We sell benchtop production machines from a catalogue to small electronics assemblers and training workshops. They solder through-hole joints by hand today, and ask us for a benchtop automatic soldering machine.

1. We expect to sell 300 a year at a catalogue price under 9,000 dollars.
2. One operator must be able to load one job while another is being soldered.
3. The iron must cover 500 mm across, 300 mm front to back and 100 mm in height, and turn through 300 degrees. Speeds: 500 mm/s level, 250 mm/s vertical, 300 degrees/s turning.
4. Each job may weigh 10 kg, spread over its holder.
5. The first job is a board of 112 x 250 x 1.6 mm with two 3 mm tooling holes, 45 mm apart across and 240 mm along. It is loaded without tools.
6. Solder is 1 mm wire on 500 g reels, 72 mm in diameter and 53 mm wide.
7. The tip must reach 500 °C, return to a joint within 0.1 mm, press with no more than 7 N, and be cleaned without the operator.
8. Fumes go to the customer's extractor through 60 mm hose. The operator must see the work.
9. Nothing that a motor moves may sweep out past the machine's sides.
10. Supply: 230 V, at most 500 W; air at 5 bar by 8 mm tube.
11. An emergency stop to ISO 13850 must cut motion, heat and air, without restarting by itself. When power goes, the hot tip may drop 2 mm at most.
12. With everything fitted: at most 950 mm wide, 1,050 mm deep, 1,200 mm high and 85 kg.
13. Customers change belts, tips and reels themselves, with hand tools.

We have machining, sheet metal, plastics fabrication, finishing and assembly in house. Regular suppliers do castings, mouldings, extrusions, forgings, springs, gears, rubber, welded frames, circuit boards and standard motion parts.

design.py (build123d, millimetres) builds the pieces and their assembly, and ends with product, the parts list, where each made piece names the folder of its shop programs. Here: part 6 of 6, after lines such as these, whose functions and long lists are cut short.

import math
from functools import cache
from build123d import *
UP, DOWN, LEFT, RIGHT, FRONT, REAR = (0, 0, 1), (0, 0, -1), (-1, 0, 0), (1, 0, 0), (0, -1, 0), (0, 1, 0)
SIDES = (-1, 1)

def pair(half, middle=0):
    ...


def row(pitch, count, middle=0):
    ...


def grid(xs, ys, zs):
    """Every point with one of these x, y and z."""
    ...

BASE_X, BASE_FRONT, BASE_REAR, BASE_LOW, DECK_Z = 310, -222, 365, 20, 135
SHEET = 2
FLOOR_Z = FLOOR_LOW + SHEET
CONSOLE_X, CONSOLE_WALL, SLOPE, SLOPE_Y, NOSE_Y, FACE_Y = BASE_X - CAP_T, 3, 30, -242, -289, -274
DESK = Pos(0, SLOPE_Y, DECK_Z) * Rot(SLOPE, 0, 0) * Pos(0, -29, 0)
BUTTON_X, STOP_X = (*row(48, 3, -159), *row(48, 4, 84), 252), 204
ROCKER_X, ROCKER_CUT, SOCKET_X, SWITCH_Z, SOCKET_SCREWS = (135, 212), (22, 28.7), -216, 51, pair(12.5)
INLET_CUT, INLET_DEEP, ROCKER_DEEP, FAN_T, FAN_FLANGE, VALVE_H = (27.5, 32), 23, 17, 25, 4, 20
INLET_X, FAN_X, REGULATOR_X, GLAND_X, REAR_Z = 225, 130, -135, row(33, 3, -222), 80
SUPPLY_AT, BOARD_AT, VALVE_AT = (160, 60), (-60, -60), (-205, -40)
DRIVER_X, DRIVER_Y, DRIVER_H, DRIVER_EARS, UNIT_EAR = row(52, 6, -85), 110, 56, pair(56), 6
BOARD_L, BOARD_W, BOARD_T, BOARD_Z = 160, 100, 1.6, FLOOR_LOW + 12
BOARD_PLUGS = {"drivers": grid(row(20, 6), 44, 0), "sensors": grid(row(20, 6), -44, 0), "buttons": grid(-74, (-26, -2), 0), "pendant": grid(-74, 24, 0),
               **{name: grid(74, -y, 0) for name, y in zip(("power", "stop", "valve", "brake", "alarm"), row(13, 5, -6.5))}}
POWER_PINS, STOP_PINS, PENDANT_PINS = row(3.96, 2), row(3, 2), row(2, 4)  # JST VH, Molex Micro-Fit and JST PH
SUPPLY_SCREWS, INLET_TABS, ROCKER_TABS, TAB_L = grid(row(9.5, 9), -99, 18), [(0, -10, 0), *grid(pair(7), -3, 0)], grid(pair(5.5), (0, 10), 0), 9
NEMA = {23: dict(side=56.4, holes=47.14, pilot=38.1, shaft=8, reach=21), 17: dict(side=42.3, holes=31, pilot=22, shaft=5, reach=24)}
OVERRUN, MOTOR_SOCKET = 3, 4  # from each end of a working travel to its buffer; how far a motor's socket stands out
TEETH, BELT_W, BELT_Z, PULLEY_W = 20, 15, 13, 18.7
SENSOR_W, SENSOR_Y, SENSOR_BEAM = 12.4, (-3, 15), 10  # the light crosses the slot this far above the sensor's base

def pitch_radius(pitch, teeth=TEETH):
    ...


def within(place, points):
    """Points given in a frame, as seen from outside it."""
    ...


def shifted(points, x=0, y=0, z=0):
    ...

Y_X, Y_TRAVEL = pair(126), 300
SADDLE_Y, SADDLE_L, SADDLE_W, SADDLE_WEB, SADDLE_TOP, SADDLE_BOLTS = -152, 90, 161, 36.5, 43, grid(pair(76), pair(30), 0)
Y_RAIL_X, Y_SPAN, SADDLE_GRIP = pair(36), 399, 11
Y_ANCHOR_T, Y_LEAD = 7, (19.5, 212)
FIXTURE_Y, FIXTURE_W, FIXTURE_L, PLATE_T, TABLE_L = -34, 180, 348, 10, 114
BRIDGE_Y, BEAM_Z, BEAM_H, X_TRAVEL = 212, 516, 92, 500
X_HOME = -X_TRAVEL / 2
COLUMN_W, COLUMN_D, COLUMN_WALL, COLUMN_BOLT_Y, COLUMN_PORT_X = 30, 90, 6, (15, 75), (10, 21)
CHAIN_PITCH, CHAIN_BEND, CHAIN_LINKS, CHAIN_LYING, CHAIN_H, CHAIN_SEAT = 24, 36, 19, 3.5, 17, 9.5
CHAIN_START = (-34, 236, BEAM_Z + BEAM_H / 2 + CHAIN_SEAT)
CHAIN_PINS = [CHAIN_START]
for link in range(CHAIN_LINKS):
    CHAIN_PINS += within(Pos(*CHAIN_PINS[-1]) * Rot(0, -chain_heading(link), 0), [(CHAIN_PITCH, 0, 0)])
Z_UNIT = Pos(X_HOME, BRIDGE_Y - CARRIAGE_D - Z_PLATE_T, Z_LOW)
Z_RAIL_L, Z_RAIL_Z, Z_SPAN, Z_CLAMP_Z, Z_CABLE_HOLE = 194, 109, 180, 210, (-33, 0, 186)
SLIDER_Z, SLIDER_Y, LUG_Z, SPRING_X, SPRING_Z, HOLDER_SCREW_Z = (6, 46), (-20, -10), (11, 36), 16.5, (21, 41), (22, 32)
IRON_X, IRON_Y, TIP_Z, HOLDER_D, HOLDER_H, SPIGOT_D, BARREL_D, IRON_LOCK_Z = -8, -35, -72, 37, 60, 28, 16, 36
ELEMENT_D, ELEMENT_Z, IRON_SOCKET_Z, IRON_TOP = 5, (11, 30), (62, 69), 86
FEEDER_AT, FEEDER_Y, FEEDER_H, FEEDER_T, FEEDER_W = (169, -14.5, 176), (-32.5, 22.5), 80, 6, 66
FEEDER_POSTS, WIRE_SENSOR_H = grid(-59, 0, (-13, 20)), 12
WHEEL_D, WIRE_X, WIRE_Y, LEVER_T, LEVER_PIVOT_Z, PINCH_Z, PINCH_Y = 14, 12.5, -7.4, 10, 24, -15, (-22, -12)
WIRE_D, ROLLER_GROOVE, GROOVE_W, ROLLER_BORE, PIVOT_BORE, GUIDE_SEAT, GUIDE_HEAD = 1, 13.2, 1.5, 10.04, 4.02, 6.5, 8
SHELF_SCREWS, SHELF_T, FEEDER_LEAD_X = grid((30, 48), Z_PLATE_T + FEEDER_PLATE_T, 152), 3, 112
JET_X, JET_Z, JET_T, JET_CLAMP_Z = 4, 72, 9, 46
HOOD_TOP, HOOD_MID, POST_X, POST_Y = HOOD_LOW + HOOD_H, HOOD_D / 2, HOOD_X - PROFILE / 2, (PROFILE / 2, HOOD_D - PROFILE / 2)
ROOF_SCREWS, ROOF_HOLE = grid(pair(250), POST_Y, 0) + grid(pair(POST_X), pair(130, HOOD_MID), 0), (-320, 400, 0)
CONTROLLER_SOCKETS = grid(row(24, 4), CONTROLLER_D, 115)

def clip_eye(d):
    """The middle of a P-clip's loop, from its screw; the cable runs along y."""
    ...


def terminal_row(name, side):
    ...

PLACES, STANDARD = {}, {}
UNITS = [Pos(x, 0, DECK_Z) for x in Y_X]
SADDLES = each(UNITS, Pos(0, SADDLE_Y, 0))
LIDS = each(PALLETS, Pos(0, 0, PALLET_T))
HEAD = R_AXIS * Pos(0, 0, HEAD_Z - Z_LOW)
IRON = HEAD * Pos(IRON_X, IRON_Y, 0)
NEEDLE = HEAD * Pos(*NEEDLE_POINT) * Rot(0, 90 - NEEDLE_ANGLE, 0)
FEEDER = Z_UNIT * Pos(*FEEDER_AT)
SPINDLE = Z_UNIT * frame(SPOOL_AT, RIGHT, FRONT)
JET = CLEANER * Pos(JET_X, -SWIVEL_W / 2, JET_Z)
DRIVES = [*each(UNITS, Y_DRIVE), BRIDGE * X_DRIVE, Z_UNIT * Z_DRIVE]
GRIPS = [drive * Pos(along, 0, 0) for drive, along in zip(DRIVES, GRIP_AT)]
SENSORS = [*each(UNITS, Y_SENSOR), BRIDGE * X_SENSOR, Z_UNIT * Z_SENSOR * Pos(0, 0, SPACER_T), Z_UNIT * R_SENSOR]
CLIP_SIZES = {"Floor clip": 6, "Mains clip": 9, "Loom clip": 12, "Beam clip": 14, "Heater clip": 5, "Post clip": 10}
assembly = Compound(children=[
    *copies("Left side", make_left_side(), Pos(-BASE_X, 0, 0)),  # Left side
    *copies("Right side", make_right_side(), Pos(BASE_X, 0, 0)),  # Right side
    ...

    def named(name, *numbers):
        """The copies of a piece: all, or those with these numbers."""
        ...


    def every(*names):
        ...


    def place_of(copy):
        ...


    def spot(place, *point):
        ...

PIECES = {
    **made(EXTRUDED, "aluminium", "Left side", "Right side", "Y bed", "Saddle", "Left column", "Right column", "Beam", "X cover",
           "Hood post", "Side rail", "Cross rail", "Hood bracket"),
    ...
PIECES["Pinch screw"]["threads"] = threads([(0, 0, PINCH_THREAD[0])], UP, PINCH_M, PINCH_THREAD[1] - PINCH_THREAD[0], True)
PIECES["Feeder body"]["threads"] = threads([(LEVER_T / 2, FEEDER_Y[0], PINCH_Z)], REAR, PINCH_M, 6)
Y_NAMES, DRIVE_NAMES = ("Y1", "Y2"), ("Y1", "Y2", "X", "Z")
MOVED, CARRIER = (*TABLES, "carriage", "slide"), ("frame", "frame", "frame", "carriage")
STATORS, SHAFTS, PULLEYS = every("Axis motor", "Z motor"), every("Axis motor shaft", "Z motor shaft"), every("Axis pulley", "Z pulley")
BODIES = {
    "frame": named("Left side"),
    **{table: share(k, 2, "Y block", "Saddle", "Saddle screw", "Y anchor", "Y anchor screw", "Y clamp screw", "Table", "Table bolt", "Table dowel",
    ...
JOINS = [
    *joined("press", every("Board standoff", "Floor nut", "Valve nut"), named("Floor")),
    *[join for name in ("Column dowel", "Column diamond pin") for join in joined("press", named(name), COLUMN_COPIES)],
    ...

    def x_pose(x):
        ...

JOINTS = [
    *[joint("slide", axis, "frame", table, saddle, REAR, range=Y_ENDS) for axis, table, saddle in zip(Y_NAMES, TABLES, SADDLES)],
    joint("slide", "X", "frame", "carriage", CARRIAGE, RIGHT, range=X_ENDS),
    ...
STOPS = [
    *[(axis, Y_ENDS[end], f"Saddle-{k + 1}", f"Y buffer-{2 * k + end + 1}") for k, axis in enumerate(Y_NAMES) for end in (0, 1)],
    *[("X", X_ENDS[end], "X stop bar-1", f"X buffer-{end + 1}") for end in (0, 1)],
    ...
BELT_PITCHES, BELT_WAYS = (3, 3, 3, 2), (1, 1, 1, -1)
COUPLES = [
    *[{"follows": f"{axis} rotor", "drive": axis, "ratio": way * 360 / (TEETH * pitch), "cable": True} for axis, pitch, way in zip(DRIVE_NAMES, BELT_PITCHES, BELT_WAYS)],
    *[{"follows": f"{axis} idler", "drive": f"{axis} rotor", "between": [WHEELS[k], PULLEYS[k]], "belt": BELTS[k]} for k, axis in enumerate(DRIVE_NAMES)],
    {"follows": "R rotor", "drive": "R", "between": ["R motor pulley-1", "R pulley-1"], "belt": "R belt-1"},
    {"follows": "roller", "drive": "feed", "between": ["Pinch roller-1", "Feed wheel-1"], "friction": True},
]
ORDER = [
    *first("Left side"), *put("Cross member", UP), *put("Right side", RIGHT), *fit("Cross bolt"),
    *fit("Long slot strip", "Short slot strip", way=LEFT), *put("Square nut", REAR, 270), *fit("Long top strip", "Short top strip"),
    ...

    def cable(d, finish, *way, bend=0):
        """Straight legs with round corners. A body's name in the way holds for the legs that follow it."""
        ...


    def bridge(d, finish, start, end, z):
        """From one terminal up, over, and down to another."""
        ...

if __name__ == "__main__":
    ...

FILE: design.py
    def abreast(way, aside):
        """The way of one lead in a bundle, from the way of the bundle's middle and the lead's place at its start."""
        way = [Vector(p) for p in way]
        legs, points = [(b - a).normalized() for a, b in zip(way, way[1:])], [way[0] + Vector(aside)]
        for corner, before, after in zip(way[1:], legs, legs[1:] + legs[-1:]):
            points.append(points[-1] + before * ((corner - points[-1]).dot(before + after) / before.dot(before + after)))
        return [tuple(p) for p in points]

    def ring(radius, count):
        """Places round a bundle that runs along y."""
        return [(radius * math.cos(math.tau * k / count), 0, radius * math.sin(math.tau * k / count)) for k in range(count)]

    def rising(point, z):
        return point, (*point[:2], z)

    def terminals(name, k=0):
        """The front and the rear row."""
        return [within(PLACES[name][k], terminal_row(name, side)) for side in SIDES]

    def plug(name, k=0, dy=0):
        return shifted(BOARD_PLUGS[name], BOARD_AT[0], BOARD_AT[1] + dy, BOARD_Z + BOARD_T)[k]

    def driver(k, y):
        return (DRIVER_X[k] + 8, DRIVER_Y + y, FLOOR_Z + DRIVER_H + 10)

    def past_drivers(start, x, z):
        """To the rear, between the drivers and the supply."""
        return *rising(start, z), (x, 20, z), (x, 175, z)

    def into_motor(copy, size, length, out=0, behind=0, dy=0):
        """To its socket, from the side or from behind."""
        x, z = NEMA[size]["side"] / 2 + MOTOR_SOCKET / (2 if behind else 1), (0 if behind else 4) - length
        return within(place_of(copy), [(x + out, dy, z - behind), (x, dy, z)])

    def into_sensor(k, out):
        side = math.copysign(SENSOR_W / 2, out)
        return within(SENSORS[k], grid((side + out, side), 5, 3))

    def in_clip(name, k=0, **aside):
        return shifted([spot(PLACES[name][k], *clip_eye(CLIP_SIZES[name]))], **aside)[0]

    def up_the_column(lead):
        """Out by a gland, away from the table at once, up the left column's back in its clips, and through the clips on the beam."""
        (gland, dx, dz), (x, y, _), over = LOOM[lead], in_clip("Loom clip", 2), BEAM_Z + BEAM_H / 2 + 26
        way = [*grid(GLAND_X[gland], (BASE_REAR - 45, RISER_Y), REAR_Z), (x, RISER_Y, REAR_Z), (x, y, REAR_Z), (x, y, BEAM_Z - 50), (x, y, over),
               (*in_clip("Beam clip", x=-95)[:2], over), in_clip("Beam clip", x=-40), in_clip("Beam clip", 1, x=25)]
        return abreast(way, (dx, 0, dz))

    def through_chain(lead, out=40):
        way = abreast(shifted(CHAIN_PINS[:1], -40) + CHAIN_PINS + shifted(CHAIN_PINS[-1:], -out), (0, *CHAIN_LANES[lead]))
        return *way[:2], *[item for k, pin in enumerate(way[2:-1]) for item in (f"link {k + 1}", pin)], "carriage", way[-1]

    def to_carriage(lead):
        return *up_the_column(lead), *through_chain(lead)

    def turned_back(lead, out, y, z):
        """To the carriage, and through half a turn beyond the chain's moving end."""
        return *up_the_column(lead), *through_chain(lead, out), (CHAIN_PINS[-1][0] - out, y, z)

    def through_plate(dx, dz):
        return grid(HOLE_X + dx, (HOLE_Y + 36, HOLE_Y - 24), HOLE_Z + dz)

    def to_gland(start, lead):
        """From the board, through the clips under the cross members."""
        _, dx, dz = LOOM[lead]
        front, rear = (in_clip("Loom clip", k, x=dx, y=y, z=dz) for k, y in enumerate(pair(30)))
        return *rising(start, front[2]), front, rear

    def to_controller(socket, dx, dy):
        """Up through the roof to a socket at the controller's back."""
        x, y, z = CONTROLLER_PLUGS[socket]
        return (ROOF_X + dx, ROOF_Y + dy, HOOD_TOP - 90), (ROOF_X + dx, ROOF_Y + dy, HOOD_TOP + 42), (x, y + 30, z), (x, y, z)

    def up_the_hood(dx, dz, **aside):
        return *grid(GLAND_X[2] + dx, (BASE_REAR - 45, RISER_Y + 20), REAR_Z + dz), in_clip("Post clip", 0, z=-45, **aside), in_clip("Post clip", 1, z=45, **aside)

    def to_desk(clip, aside, x, depth):
        """Through a clip on the floor, up into the console, and along it, high above the rockers, to the back of a button."""
        lane_x = in_clip("Floor clip", clip)[0]
        way = abreast([in_clip("Floor clip", clip, y=16), in_clip("Floor clip", clip, y=-16), (lane_x, BASE_FRONT + 12, DESK_LANE_Z), (lane_x, BASE_FRONT - 6, DESK_LANE_Z)], aside)
        return *way[:3], *grid((way[3][0], x), way[3][1] + aside[0], way[3][2]), spot(DESK, x, 0, -depth - 6), spot(DESK, x, 0, -depth)

    def rocker_tab(k, pole, dz, dx=0):
        return grid(ROCKER_X[k] + POLE_X[pole] + dx, (BASE_FRONT - 10, FACE_Y + ROCKER_DEEP + TAB_L), SWITCH_Z + dz)

    def core(finish, sheath, aside, *way):
        """One core, from the end of a sheath's last leg."""
        before, end = (Vector(p) + Vector(aside) for p in sheath)
        return cable(CORE_D, finish, end, end + (end - before).normalized() * 12, *way)

    LOOM_Z, RISER_Y, DESK_LANE_Z, MOTOR_LEAD, SIGNAL_LEAD, CORE_D, MAINS_LEAD = 106, BASE_REAR + 50, 88, 3.6, 2.4, 2.6, 6
    SHEATH, SIGNAL, PLUS, MINUS, EARTH = "black rubber", "grey plastic", "red plastic", "black plastic", "green plastic"
    POLES, POLE_X, LINE_Z = ("brown plastic", "blue plastic"), pair(ROCKER_TABS[-1][0]), ROCKER_TABS[-1][1]
    # Each lead to the bridge: its gland and its place in the loom, which the heater's lead joins on the beam; then its place in the drag chain
    LOOM = {"Z": (0, -3.1, 0), "R": (0, 3.1, 0), "feed": (0, 0, 3.1), "X": (0, 0, -3.1), "X sensor": (1, -3.1, -3.1), "Z sensor": (1, 0, 0),
            "R sensor": (1, 3.1, 3.1), "wire sensor": (1, -3.1, 3.1), "brake": (1, 3.1, -3.1), "heater": (0, -1.4, -4.2)}
    CHAIN_LANES = {"feed": (-10.2, -1.6), "wire sensor": (-10.2, 1.8), "heater": (-5.7, 0), "R": (-1.2, 0), "Z sensor": (2, 0), "R sensor": (4.7, 0), "Z": (7.9, 0), "brake": (11.1, 0)}
    SUPPLY = within(PLACES["Power supply"][0], SUPPLY_SCREWS)[::-1]  # three plus, three minus, earth, live, neutral
    BLOCKS = [terminals("Distribution block", k) for k in range(3)]  # plus and minus: of drivers 1 to 3, of drivers 4 to 6, and of what stays on
    RELAY_IN, RELAY_OUT = terminals("Stop relay")  # the paths to both driver blocks, the board and the heater; supply; two stop channels; reset
    STRIP_FRONT, STRIP_REAR = terminals("Terminal strip")  # live and neutral: of the controller, the supply and the filter
    FILTER_OUT, FILTER_IN = terminals("Mains filter")  # earth, live, neutral
    EARTH_FRONT, EARTH_REAR = terminals("Earth block")
    INLET, FITTINGS = within(PLACES["Mains inlet"][0], shifted(INLET_TABS, z=-INLET_DEEP - TAB_L)), PLACES["Air fitting"]
    REAR_TAG, CONSOLE_TAG, DECK_TAG, *SIDE_TAGS = (spot(place, 12, 0, 4) for place in PLACES["Earth tag"])
    CONTROLLER_PLUGS = within(PLACES["Temperature controller"][0], shifted(CONTROLLER_SOCKETS, y=18))
    ROOF_X, ROOF_Y, _ = ROOF_HOLE
    # The sheathed mains leads: seven cores to the console, three to the temperature controller
    CONSOLE_LEAD = [in_clip("Mains clip", y=50, z=6), in_clip("Mains clip", y=30), in_clip("Mains clip", 2, y=-40), in_clip("Mains clip", 2, y=-70, z=11)]
    CONTROLLER_LEAD = [in_clip("Floor clip", 4, x=46, z=6), in_clip("Floor clip", 4, x=26), in_clip("Floor clip", 5, x=-50)]
    PENDANT_WIRES, BUTTON_WIRES, STOP_WIRES, MAINS_CORES = ring(1, 4), ring(2.2, 10) + ring(0.9, 4), ring(1.6, 6), ring(2.7, 6)
    BUTTON_PINS = [plug("buttons", k, dy) for k, count in ((1, 6), (0, 8)) for dy in row(2.5, count)]
    TUBE_START = spot(PLACES["Tube fitting"][0], 0, 0, 15)
    FEED_LOOP = [(TUBE_START[0], 158, 500), (-10, 151, 406), (35, 144, 317), "iron", (-66, 136, 318), spot(NEEDLE, 0, 0, 98)]
    HOLE_X, HOLE_Y, HOLE_Z = spot(Z_UNIT, *Z_CABLE_HOLE)
    FEED_LEAD, WIRE_PLUG, AIR_LANE = spot(Z_UNIT, FEEDER_LEAD_X, 0, FEEDER_AT[2]), spot(PLACES["Wire sensor"][0], 0, -9, WIRE_SENSOR_H / 2), DRIVER_X[0] - 26
    # Each terminal takes one wire. Wires that run together are laced with ties, and the mains keep to the right-hand side and to their sheaths.
    CABLES = [
        # Mains
        *[cable(CORE_D, finish, pin, (pin[0], to[1], pin[2]), (*to[:2], to[2] + 12), to) for finish, pin, to in zip(POLES, INLET[1:], FILTER_IN[1:])],
        *[bridge(CORE_D, POLES[k], FILTER_OUT[k + 1], STRIP_REAR[k + 4], 72) for k in (0, 1)],
        *[bridge(CORE_D, POLES[k], STRIP_REAR[k + 2], SUPPLY[k + 7], 76) for k in (0, 1)],
        cable(CLIP_SIZES["Mains clip"], SHEATH, *CONSOLE_LEAD),
        *[core(POLES[k % 2], CONSOLE_LEAD[1::-1], aside, *rising(STRIP_FRONT[k], 62)[::-1]) for k, aside in enumerate(MAINS_CORES)],
        *[core(POLES[k], CONSOLE_LEAD[-2:], MAINS_CORES[2 * n + k], *rocker_tab(rocker, k, dz, 1.5)) for n, (rocker, dz) in enumerate(((0, 0), (1, 0), (1, LINE_Z))) for k in (0, 1)],
        *[cable(CORE_D, POLES[k], *rocker_tab(1, k, 0, -1.5)[::-1], *rocker_tab(0, k, LINE_Z)) for k in (0, 1)],  # from piggyback receptacles
        *[core(POLES[k], CONTROLLER_LEAD[1::-1], (0, dy, -0.8), *rising(STRIP_REAR[k], 60)[::-1]) for k, dy in enumerate(pair(1.35))],
        cable(MAINS_LEAD, SHEATH, *CONTROLLER_LEAD, *up_the_hood(-2, 0, x=-1.2, y=-1.2), *to_controller(1, 5, 3), bend=30),
        # Earth
        cable(CORE_D, EARTH, INLET[0], shifted(INLET, y=-12)[0], *rising(EARTH_REAR[4], INLET[0][2])[::-1]),
        *[bridge(CORE_D, EARTH, way, end, z) for way, end, z in ((EARTH_REAR[3], FILTER_IN[0], 70), (EARTH_FRONT[2], SUPPLY[6], 82), (EARTH_FRONT[1], SIDE_TAGS[1], 88),
                                                                 (EARTH_FRONT[0], SIDE_TAGS[0], 56), (EARTH_REAR[1], DECK_TAG, 104), (EARTH_REAR[0], BLOCKS[2][1][4], 60))],
        cable(CORE_D, EARTH, REAR_TAG, *shifted([REAR_TAG], y=-36), *rising(EARTH_REAR[2], REAR_TAG[2])[::-1]),
        core(EARTH, CONSOLE_LEAD[1::-1], (0, 0, 0), in_clip("Mains clip", y=100, z=33), *rising(EARTH_FRONT[3], 60)[::-1]),
        core(EARTH, CONSOLE_LEAD[-2:], (0, 0, 0), *rising(CONSOLE_TAG, 44)[::-1]),
        core(EARTH, CONTROLLER_LEAD[1::-1], (0, 0, 1.5), *rising(EARTH_FRONT[4], 54)[::-1]),
        # 24 V
        *[bridge(3, PLUS, start, end, 92 + 4 * k) for k in (0, 1) for start, end in ((SUPPLY[k], RELAY_IN[k]), (RELAY_OUT[k], BLOCKS[k][0][4]))],
        *[cable(3, MINUS, *rising(SUPPLY[3 + k], z), (90, 183, z), (-40, 183, z), *rising(BLOCKS[k][1][4], z)[::-1]) for k, z in enumerate((68, 72))],
        *[bridge(3, finish, SUPPLY[2 + 3 * pole], BLOCKS[2][pole][3], 84) for pole, finish in enumerate((PLUS, MINUS))],
        *[bridge(2, finish, driver(k, 10 + 6 * pole), BLOCKS[k // 3][pole][k % 3], 99 + 3 * pole) for k in range(6) for pole, finish in enumerate((PLUS, MINUS))],
        *[cable(2, finish, *past_drivers(plug("power", dy=dy), 88 - dy, 56), (88 - dy, 270, 56), *rising(BLOCKS[2][pole][2], 56)[::-1])
          for pole, (finish, dy) in enumerate(zip((PLUS, MINUS), POWER_PINS[::-1]))],
        *[bridge(1.4, finish, BLOCKS[2][pole][1], side[4], 88) for pole, (finish, side) in enumerate(((PLUS, RELAY_OUT), (MINUS, RELAY_IN)))],
        *[cable(1.4, finish, *rising(BLOCKS[2][pole][0], z), *grid((FAN_X - 44, FAN_X - 29.5), BASE_REAR - FAN_T / 2, z))
          for pole, (finish, z) in enumerate(zip((PLUS, MINUS), pair(1, REAR_Z)))],
        # Stop: both channels and the reset button, the path to the board, and the heater's enable
        *[cable(1.4, PLUS, *rising(start, 88), (76 + aside[0], 190, 88 + aside[2]), in_clip("Floor clip", 2, x=aside[0], y=20, z=aside[2]), *to_desk(3, aside, x, depth))
          for start, aside, x, depth in zip([side[k] for k in (5, 6, 7) for side in (RELAY_IN, RELAY_OUT)], STOP_WIRES,
                                            (*row(9, 4, STOP_X), *pair(2.5, BUTTON_X[-1])), (45, 45, 45, 45, 30, 30))],
        *[cable(1.4, PLUS, *past_drivers(plug("stop", dy=dy), 70 - dy, 104), *rising(side[2], 104)[::-1]) for dy, side in zip(STOP_PINS, (RELAY_IN, RELAY_OUT))],
        *[cable(1.2, SIGNAL, *rising(side[3], 86 + dz), *grid((0, -12), 255, 86 + dz)) for dz, side in zip(pair(0.6), (RELAY_OUT, RELAY_IN))],
        cable(SIGNAL_LEAD, SHEATH, *grid((-12, -120), 255, 86), *up_the_hood(3, -1.5, x=3, y=-2.1), *to_controller(3, 4, -5), bend=30),
        # From the motion board
        *[bridge(SIGNAL_LEAD, SIGNAL, plug("drivers", k), driver(k, -26), 100) for k in range(6)],
        *[cable(1.2, SIGNAL, *rising(pin, 56), *to_desk(0, aside, x, 30))
          for pin, aside, x in zip(BUTTON_PINS, BUTTON_WIRES, [x for button in BUTTON_X[:-1] for x in pair(2.5, button)])],
        *[cable(1.2, SIGNAL, *rising(plug("pendant", dy=dy), 58), *abreast([in_clip("Floor clip", 1, y=y) for y in (16, -16)], aside),
                *grid(SOCKET_X + pin, (-190, FACE_Y + 10), SWITCH_Z)) for dy, pin, aside in zip(PENDANT_PINS, row(2.5, 4), PENDANT_WIRES)],
        *[bridge(1.4, finish, plug("valve", dy=dy), (VALVE_AT[0] + 47, VALVE_AT[1] + 4 * dy, FLOOR_Z + VALVE_H), 70) for finish, dy in ((PLUS, 1.2), (MINUS, -1.2))],
        cable(SIGNAL_LEAD, SHEATH, *past_drivers(plug("alarm"), 95, 50), (95, 274, 50), (-130, 274, 50), *up_the_hood(3, 1.5, x=3.2, y=0.5), *to_controller(2, -4, 5), bend=12),
        # Y and X
        *[cable(MOTOR_LEAD, SHEATH, *rising(driver(4 + k, 36), 110), (DRIVER_X[4 + k] + 40, 130, 110), (x, -100, 90), *into_motor(STATORS[k], 23, 56, out=25))
          for k, x in enumerate(Y_X)],
        *[cable(SIGNAL_LEAD, SHEATH, *rising(plug("sensors", k), LOOM_Z + 5), spot(unit, *Y_LEAD, LOOM_Z + 5 - DECK_Z), *into_sensor(k, Y_LEAD[0] + SENSOR_W / 2 - Y_RAIL_X[1]))
          for k, unit in enumerate(UNITS)],
        cable(MOTOR_LEAD, SHEATH, *rising(driver(3, 36), 110), *up_the_column("X")[:5], *into_motor(STATORS[2], 23, 56, behind=30)),
        cable(SIGNAL_LEAD, SHEATH, *to_gland(plug("sensors", 2), "X sensor"), *up_the_column("X sensor")[:5],
              *grid(8 - BASE_X, (BRIDGE_Y + COLUMN_D + 6, BRIDGE_Y - 10), 462), *into_sensor(2, -30)),
        # Through the drag chain: Z, R and feed motors, brake, Z, R and wire sensors, heater
        cable(MOTOR_LEAD, SHEATH, *rising(driver(0, 36), 108), (driver(0, 0)[0], 200, 108), *turned_back("Z", 52, 272, 668), *into_motor("Z motor-1", 17, 90, out=24, dy=4)),
        cable(SIGNAL_LEAD, SHEATH, *to_gland(plug("brake"), "brake"), *turned_back("brake", 44, 268, 676), *into_motor("Z motor-1", 17, 90, out=18, dy=-4)),
        cable(MOTOR_LEAD, SHEATH, *rising(driver(1, 36), 110), *to_carriage("R"), *through_plate(0, -2), *grid(HOLE_X, (150, 100), HOLE_Z + 84), "slide",
              *into_motor("R motor-1", 17, 40, behind=30)),
        cable(MOTOR_LEAD, SHEATH, *rising(driver(2, 36), 110), *turned_back("feed", 46, 211, 678), *grid(FEED_LEAD[0], 211, (678, FEED_LEAD[2])),
              *into_motor("Feed motor-1", 17, 40, behind=FEEDER_AT[0] - FEEDER_T - 40 - FEEDER_LEAD_X)),
        cable(SIGNAL_LEAD, SHEATH, *to_gland(plug("sensors", 3), "Z sensor"), *to_carriage("Z sensor"), *through_plate(3, 2.5), (HOLE_X + 3, 162, HOLE_Z + 62),
              *within(SENSORS[3], grid(-SENSOR_W / 2 - 12, 22, 3)), *into_sensor(3, -12)),
        cable(SIGNAL_LEAD, SHEATH, *to_gland(plug("sensors", 4), "R sensor"), *to_carriage("R sensor"), *through_plate(0, 2.5), *grid(HOLE_X - 6, (154, 115), HOLE_Z + 74),
              "slide", spot(SENSORS[4], 60, 12, 22), *into_sensor(4, 20), bend=12),
        cable(SIGNAL_LEAD, SHEATH, *to_gland(plug("sensors", 5), "wire sensor"), *turned_back("wire sensor", 42, 208, WIRE_PLUG[2]), (WIRE_PLUG[0], 208, WIRE_PLUG[2]), WIRE_PLUG),
        cable(5, SHEATH, *to_controller(0, -3, -4)[::-1], (ROOF_X, ROOF_Y, CHAIN_START[2]), *up_the_column("heater")[-2:], *through_chain("heater"), *through_plate(-5.5, 2),
              in_clip("Heater clip", z=45), in_clip("Heater clip", z=-55), (-305, 160, 345), (-340, 145, 350), (-338, 125, 432),
              "iron", (-290, 108, 441), spot(IRON, 0, 0, IRON_TOP + 22), spot(IRON, 0, 0, IRON_TOP), bend=22),
        # Solder wire and its tube
        cable(WIRE_D, "tin", "carriage", spot(SPINDLE, 29.5, 0, 30), spot(PLACES["Wire guide"][1], 0, 0, 25), TUBE_START, *FEED_LOOP, spot(NEEDLE, 0, 0, 72), spot(NEEDLE, 0, 0, -5), bend=45),
        cable(4, "clear", "carriage", TUBE_START, *FEED_LOOP, spot(NEEDLE, 0, 0, 72), bend=45),
        # Air: regulator, valve, cleaner, jet
        cable(4, "clear", (REGULATOR_X, BASE_REAR + SHEET, REAR_Z), (REGULATOR_X, BASE_REAR - 35, REAR_Z), *grid(AIR_LANE, (280, 35), FLOOR_Z + 9),
              *shifted(grid(0, (40, 13.5), FLOOR_Z + 9), *VALVE_AT)),
        cable(4, "clear", *shifted(grid(0, (-13.5, -35), FLOOR_Z + 9), *VALVE_AT), (-248, VALVE_AT[1] - 35, 45), spot(FITTINGS[0], 0, 0, 60), spot(FITTINGS[0], 0, 0, 15)),
        cable(4, "clear", *[spot(FITTINGS[k], 0, 0, out) for k, out in ((1, 15), (1, 45))], (-249, 2, 185), (-246, 12, 216),
              *[spot(FITTINGS[k], 0, 0, out) for k, out in ((2, 35), (2, 15))], bend=25),

        # The belts' cords, from each clamp to its pulley
        *[cable(0.4, SHEATH, body, spot(grip, 0, -pitch_radius(pitch), BELT_Z), spot(drive, 10, -pitch_radius(pitch), BELT_Z), f"{axis} rotor",
                spot(drive, 0, -pitch_radius(pitch), BELT_Z)) for axis, body, grip, drive, pitch in zip(DRIVE_NAMES, MOVED, GRIPS, DRIVES, BELT_PITCHES)],
    ]

    def x_moves(start, end, seconds, **others):
        """X runs while the drag chain rolls link by link; the other axes, given as (from, to), move with it."""
        xs = sorted({start, end, *[x for x in range(0, X_TRAVEL, 2 * CHAIN_PITCH) if min(start, end) < x < max(start, end)]}, reverse=end < start)
        return [{"move": {**x_pose(x), **{axis: a + (b - a) * (x - start) / (end - start) for axis, (a, b) in others.items()}},
                 "seconds": seconds * (x - before) / (end - start), "steady": True} for before, x in zip(xs, xs[1:])]

    TIP = spot(IRON, 0, 0, TIP_Z)
    ON_BOARD, OVERTRAVEL = spot(LIDS[0])[2] - TIP[2], 2
    AT_JET = {"X": spot(JET)[0] - X_HOME - IRON_Y, "Z": spot(JET)[2] - TIP[2] - 2}  # with R at -90
    TOUCH = [{"move": {"Z": ON_BOARD}, "seconds": 0.25}, {"move": {"Z": ON_BOARD - OVERTRAVEL, "float": OVERTRAVEL}, "seconds": 0.05}]
    LET_GO = {"move": {"Z": ON_BOARD, "float": 0}, "seconds": 0.05}
    product = {
        "name": "Benchtop soldering robot with two tables and a fume hood",
        "yearly": 300,
        "pieces": PIECES,
        "bodies": BODIES,
        "joins": JOINS,
        "joints": JOINTS,
        "stops": [{"joint": name, "at": at, "between": between} for name, at, *between in STOPS],
        "loops": [{"between": [f"link {CHAIN_LINKS}", "carriage"], "at": list(CHAIN_PINS[-1]), "axis": list(REAR)}],
        "couples": COUPLES,
        "springs": [{"copy": "Head spring-1", "from": ["iron", spot(HEAD, SPRING_X, 0, SPRING_Z[0])], "to": ["head", spot(HEAD, SPRING_X, 0, SPRING_Z[1])]},
                    {"copy": "Pinch spring-1", "from": ["carriage", spot(FEEDER, LEVER_T / 2, PINCH_Y[0], PINCH_Z)],
                     "to": ["pinch lever", spot(FEEDER, LEVER_T / 2, PINCH_Y[1], PINCH_Z)]}],
        # Steppers: rated is what they pull at full speed, peak what they hold at rest.
        "drives": [*[{"joint": axis, "by": [STATORS[k], SHAFTS[k]], "rated": 60, "peak": 125, "speed": 500} for k, axis in enumerate(DRIVE_NAMES[:3])],
                   {"joint": "Z", "by": every("Z motor", "Z motor shaft"), "rated": 50, "peak": 100, "speed": 250, "brake": True},
                   {"joint": "R", "by": every("R motor", "R motor shaft"), "rated": 0.55, "peak": 1.15, "speed": 300},
                   {"joint": "feed", "by": every("Feed motor", "Feed motor shaft"), "rated": 0.2, "peak": 0.42, "speed": 410}],
        "tools": [{"on": "Tip-1", "at": TIP, "payload_kg": 0.6},  # the head carries only its iron; this is the tip's 6 N on a joint
                  *[{"on": table, "at": spot(saddle, 0, 0, SADDLE_TOP + PLATE_T), "payload_kg": 10} for table, saddle in zip(named("Table"), SADDLES)]],
        # Mains, 230 V, 471 W at full load: fused inlet, filter, terminal strip; from there a clipped 7 x 1 mm2 lead to the console and back. The red rocker switches the supply,
        #   and through the green one the temperature controller.
        #   Earth: the inlet's to the earth block on the floor, which has a way each for filter, supply, 0 V, console, controller, rear panel, deck and both sides.
        # 24 V 10.4 A: supply, distribution block 3; from its 2 A fuse the fan (0.1 A), the safety relay (0.1 A) and the motion board (0.8 A, own fuse).
        # Switched 24 V: two paths of the safety relay (8 A each), then 2.5 mm2 with a 1 ohm inrush thermistor sleeved in it, to block 1 (3 A, fuse 5 A)
        #   and block 2 (6 A, fuse 7.5 A); from these 1 mm2 to each of six drivers (4.2 A peak).
        # 5 V 0.5 A: the board's converter, for its microcontroller, step outputs, RS232 and the pendant socket (5 V, ground, send, receive).
        # 48 V 3.2 A: temperature controller, plug on the iron; the same silicone cable carries the thermocouple. The controller's alarm goes to the board's alarm plug.
        # Motors: driver 1 Z (2 A), 2 R (1.5 A), 3 feed (1.5 A), through gland 1, up the column and through the drag chain; 4 X (3 A), through gland 1;
        #   5 Y1, 6 Y2 (3 A), under the deck. Each driver takes step and direction from its own plug on the board. There are no encoders.
        # Sheathed leads have several cores: motors and drivers four, sensors three, brake, alarm and enable two, heater five. Each has a keyed plug at its motor or sensor.
        # Home sensors Y1, Y2, X, Z, R and the wire sensor: the board's six sensor plugs. Seven buttons, each with its own return, and pendant socket: their own plugs.
        #   Leads with unlike pins have unlike plugs: power VH 2, stop Micro-Fit 2, alarm PH 2, pendant PH 4; coils XH 2, sensors XH 3, drivers XH 4, buttons XH 6 and 8.
        # Stop button: its two closed contacts are the safety relay's two channels. Pressed, it opens four paths, each of two contacts in series: both driver blocks;
        #   the board's stop plug, so that the Z brake (0.2 A, through gland 2 and the chain) falls in and the air valve (0.13 A) shuts; and the heater's enable.
        #   The relay stays off until the button to the right of the stop resets it, and won't reset with a welded contact.
        #   Suppressor diodes across both coils let the brake fall in fast. If the mains fail, the board drops it at 22.5 V, before the drivers let go at 20 V.
        "cables": CABLES,
        "order": ORDER,
        "show": [*x_moves(0, 96, 0.5, Y1=(0, 170)), *TOUCH, {"move": {"Y1": 215, "feed": 240}, "seconds": 0.7}, LET_GO,
                 {"move": {"Z": 0, "feed": 220}, "seconds": 0.25}, *x_moves(96, 384, 1, Y1=(215, 0), Y2=(0, 177), R=(0, -90)),
                 *TOUCH, *x_moves(384, 432, 0.7, feed=(220, 460)), LET_GO, {"move": {"Z": 10, "feed": 440}, "seconds": 0.3},
                 *x_moves(432, AT_JET["X"], 1.1, Y2=(177, 0)), {"move": {"Z": AT_JET["Z"]}, "seconds": 0.35}, {"move": {"Z": 0}, "seconds": 0.35},
                 *x_moves(AT_JET["X"], 0, 0.4, R=(-90, 0))],
        "carries": [{"on": [table], "newtons": 100} for table in named("Table")],
        "spec": {"grams": 76500,
                 "volts": 230, "watts": 500, "hot": {"Heater element-1": 500, "Tip-1": 500},
                 # The passages in cleaner block and jet; tubes lead to them from the regulator through the valve.
                 "flows": [{"of": "air", "bar": 5, "in": spot(FITTINGS[0], 0, 0, 13), "out": spot(FITTINGS[1], 0, 0, 13), "bore": 2},
                           {"of": "air", "bar": 5, "in": spot(FITTINGS[2], 0, 0, 13), "out": spot(JET, 0, JET_T / 2 - 0.5, 0), "bore": 1.2}]},
    }
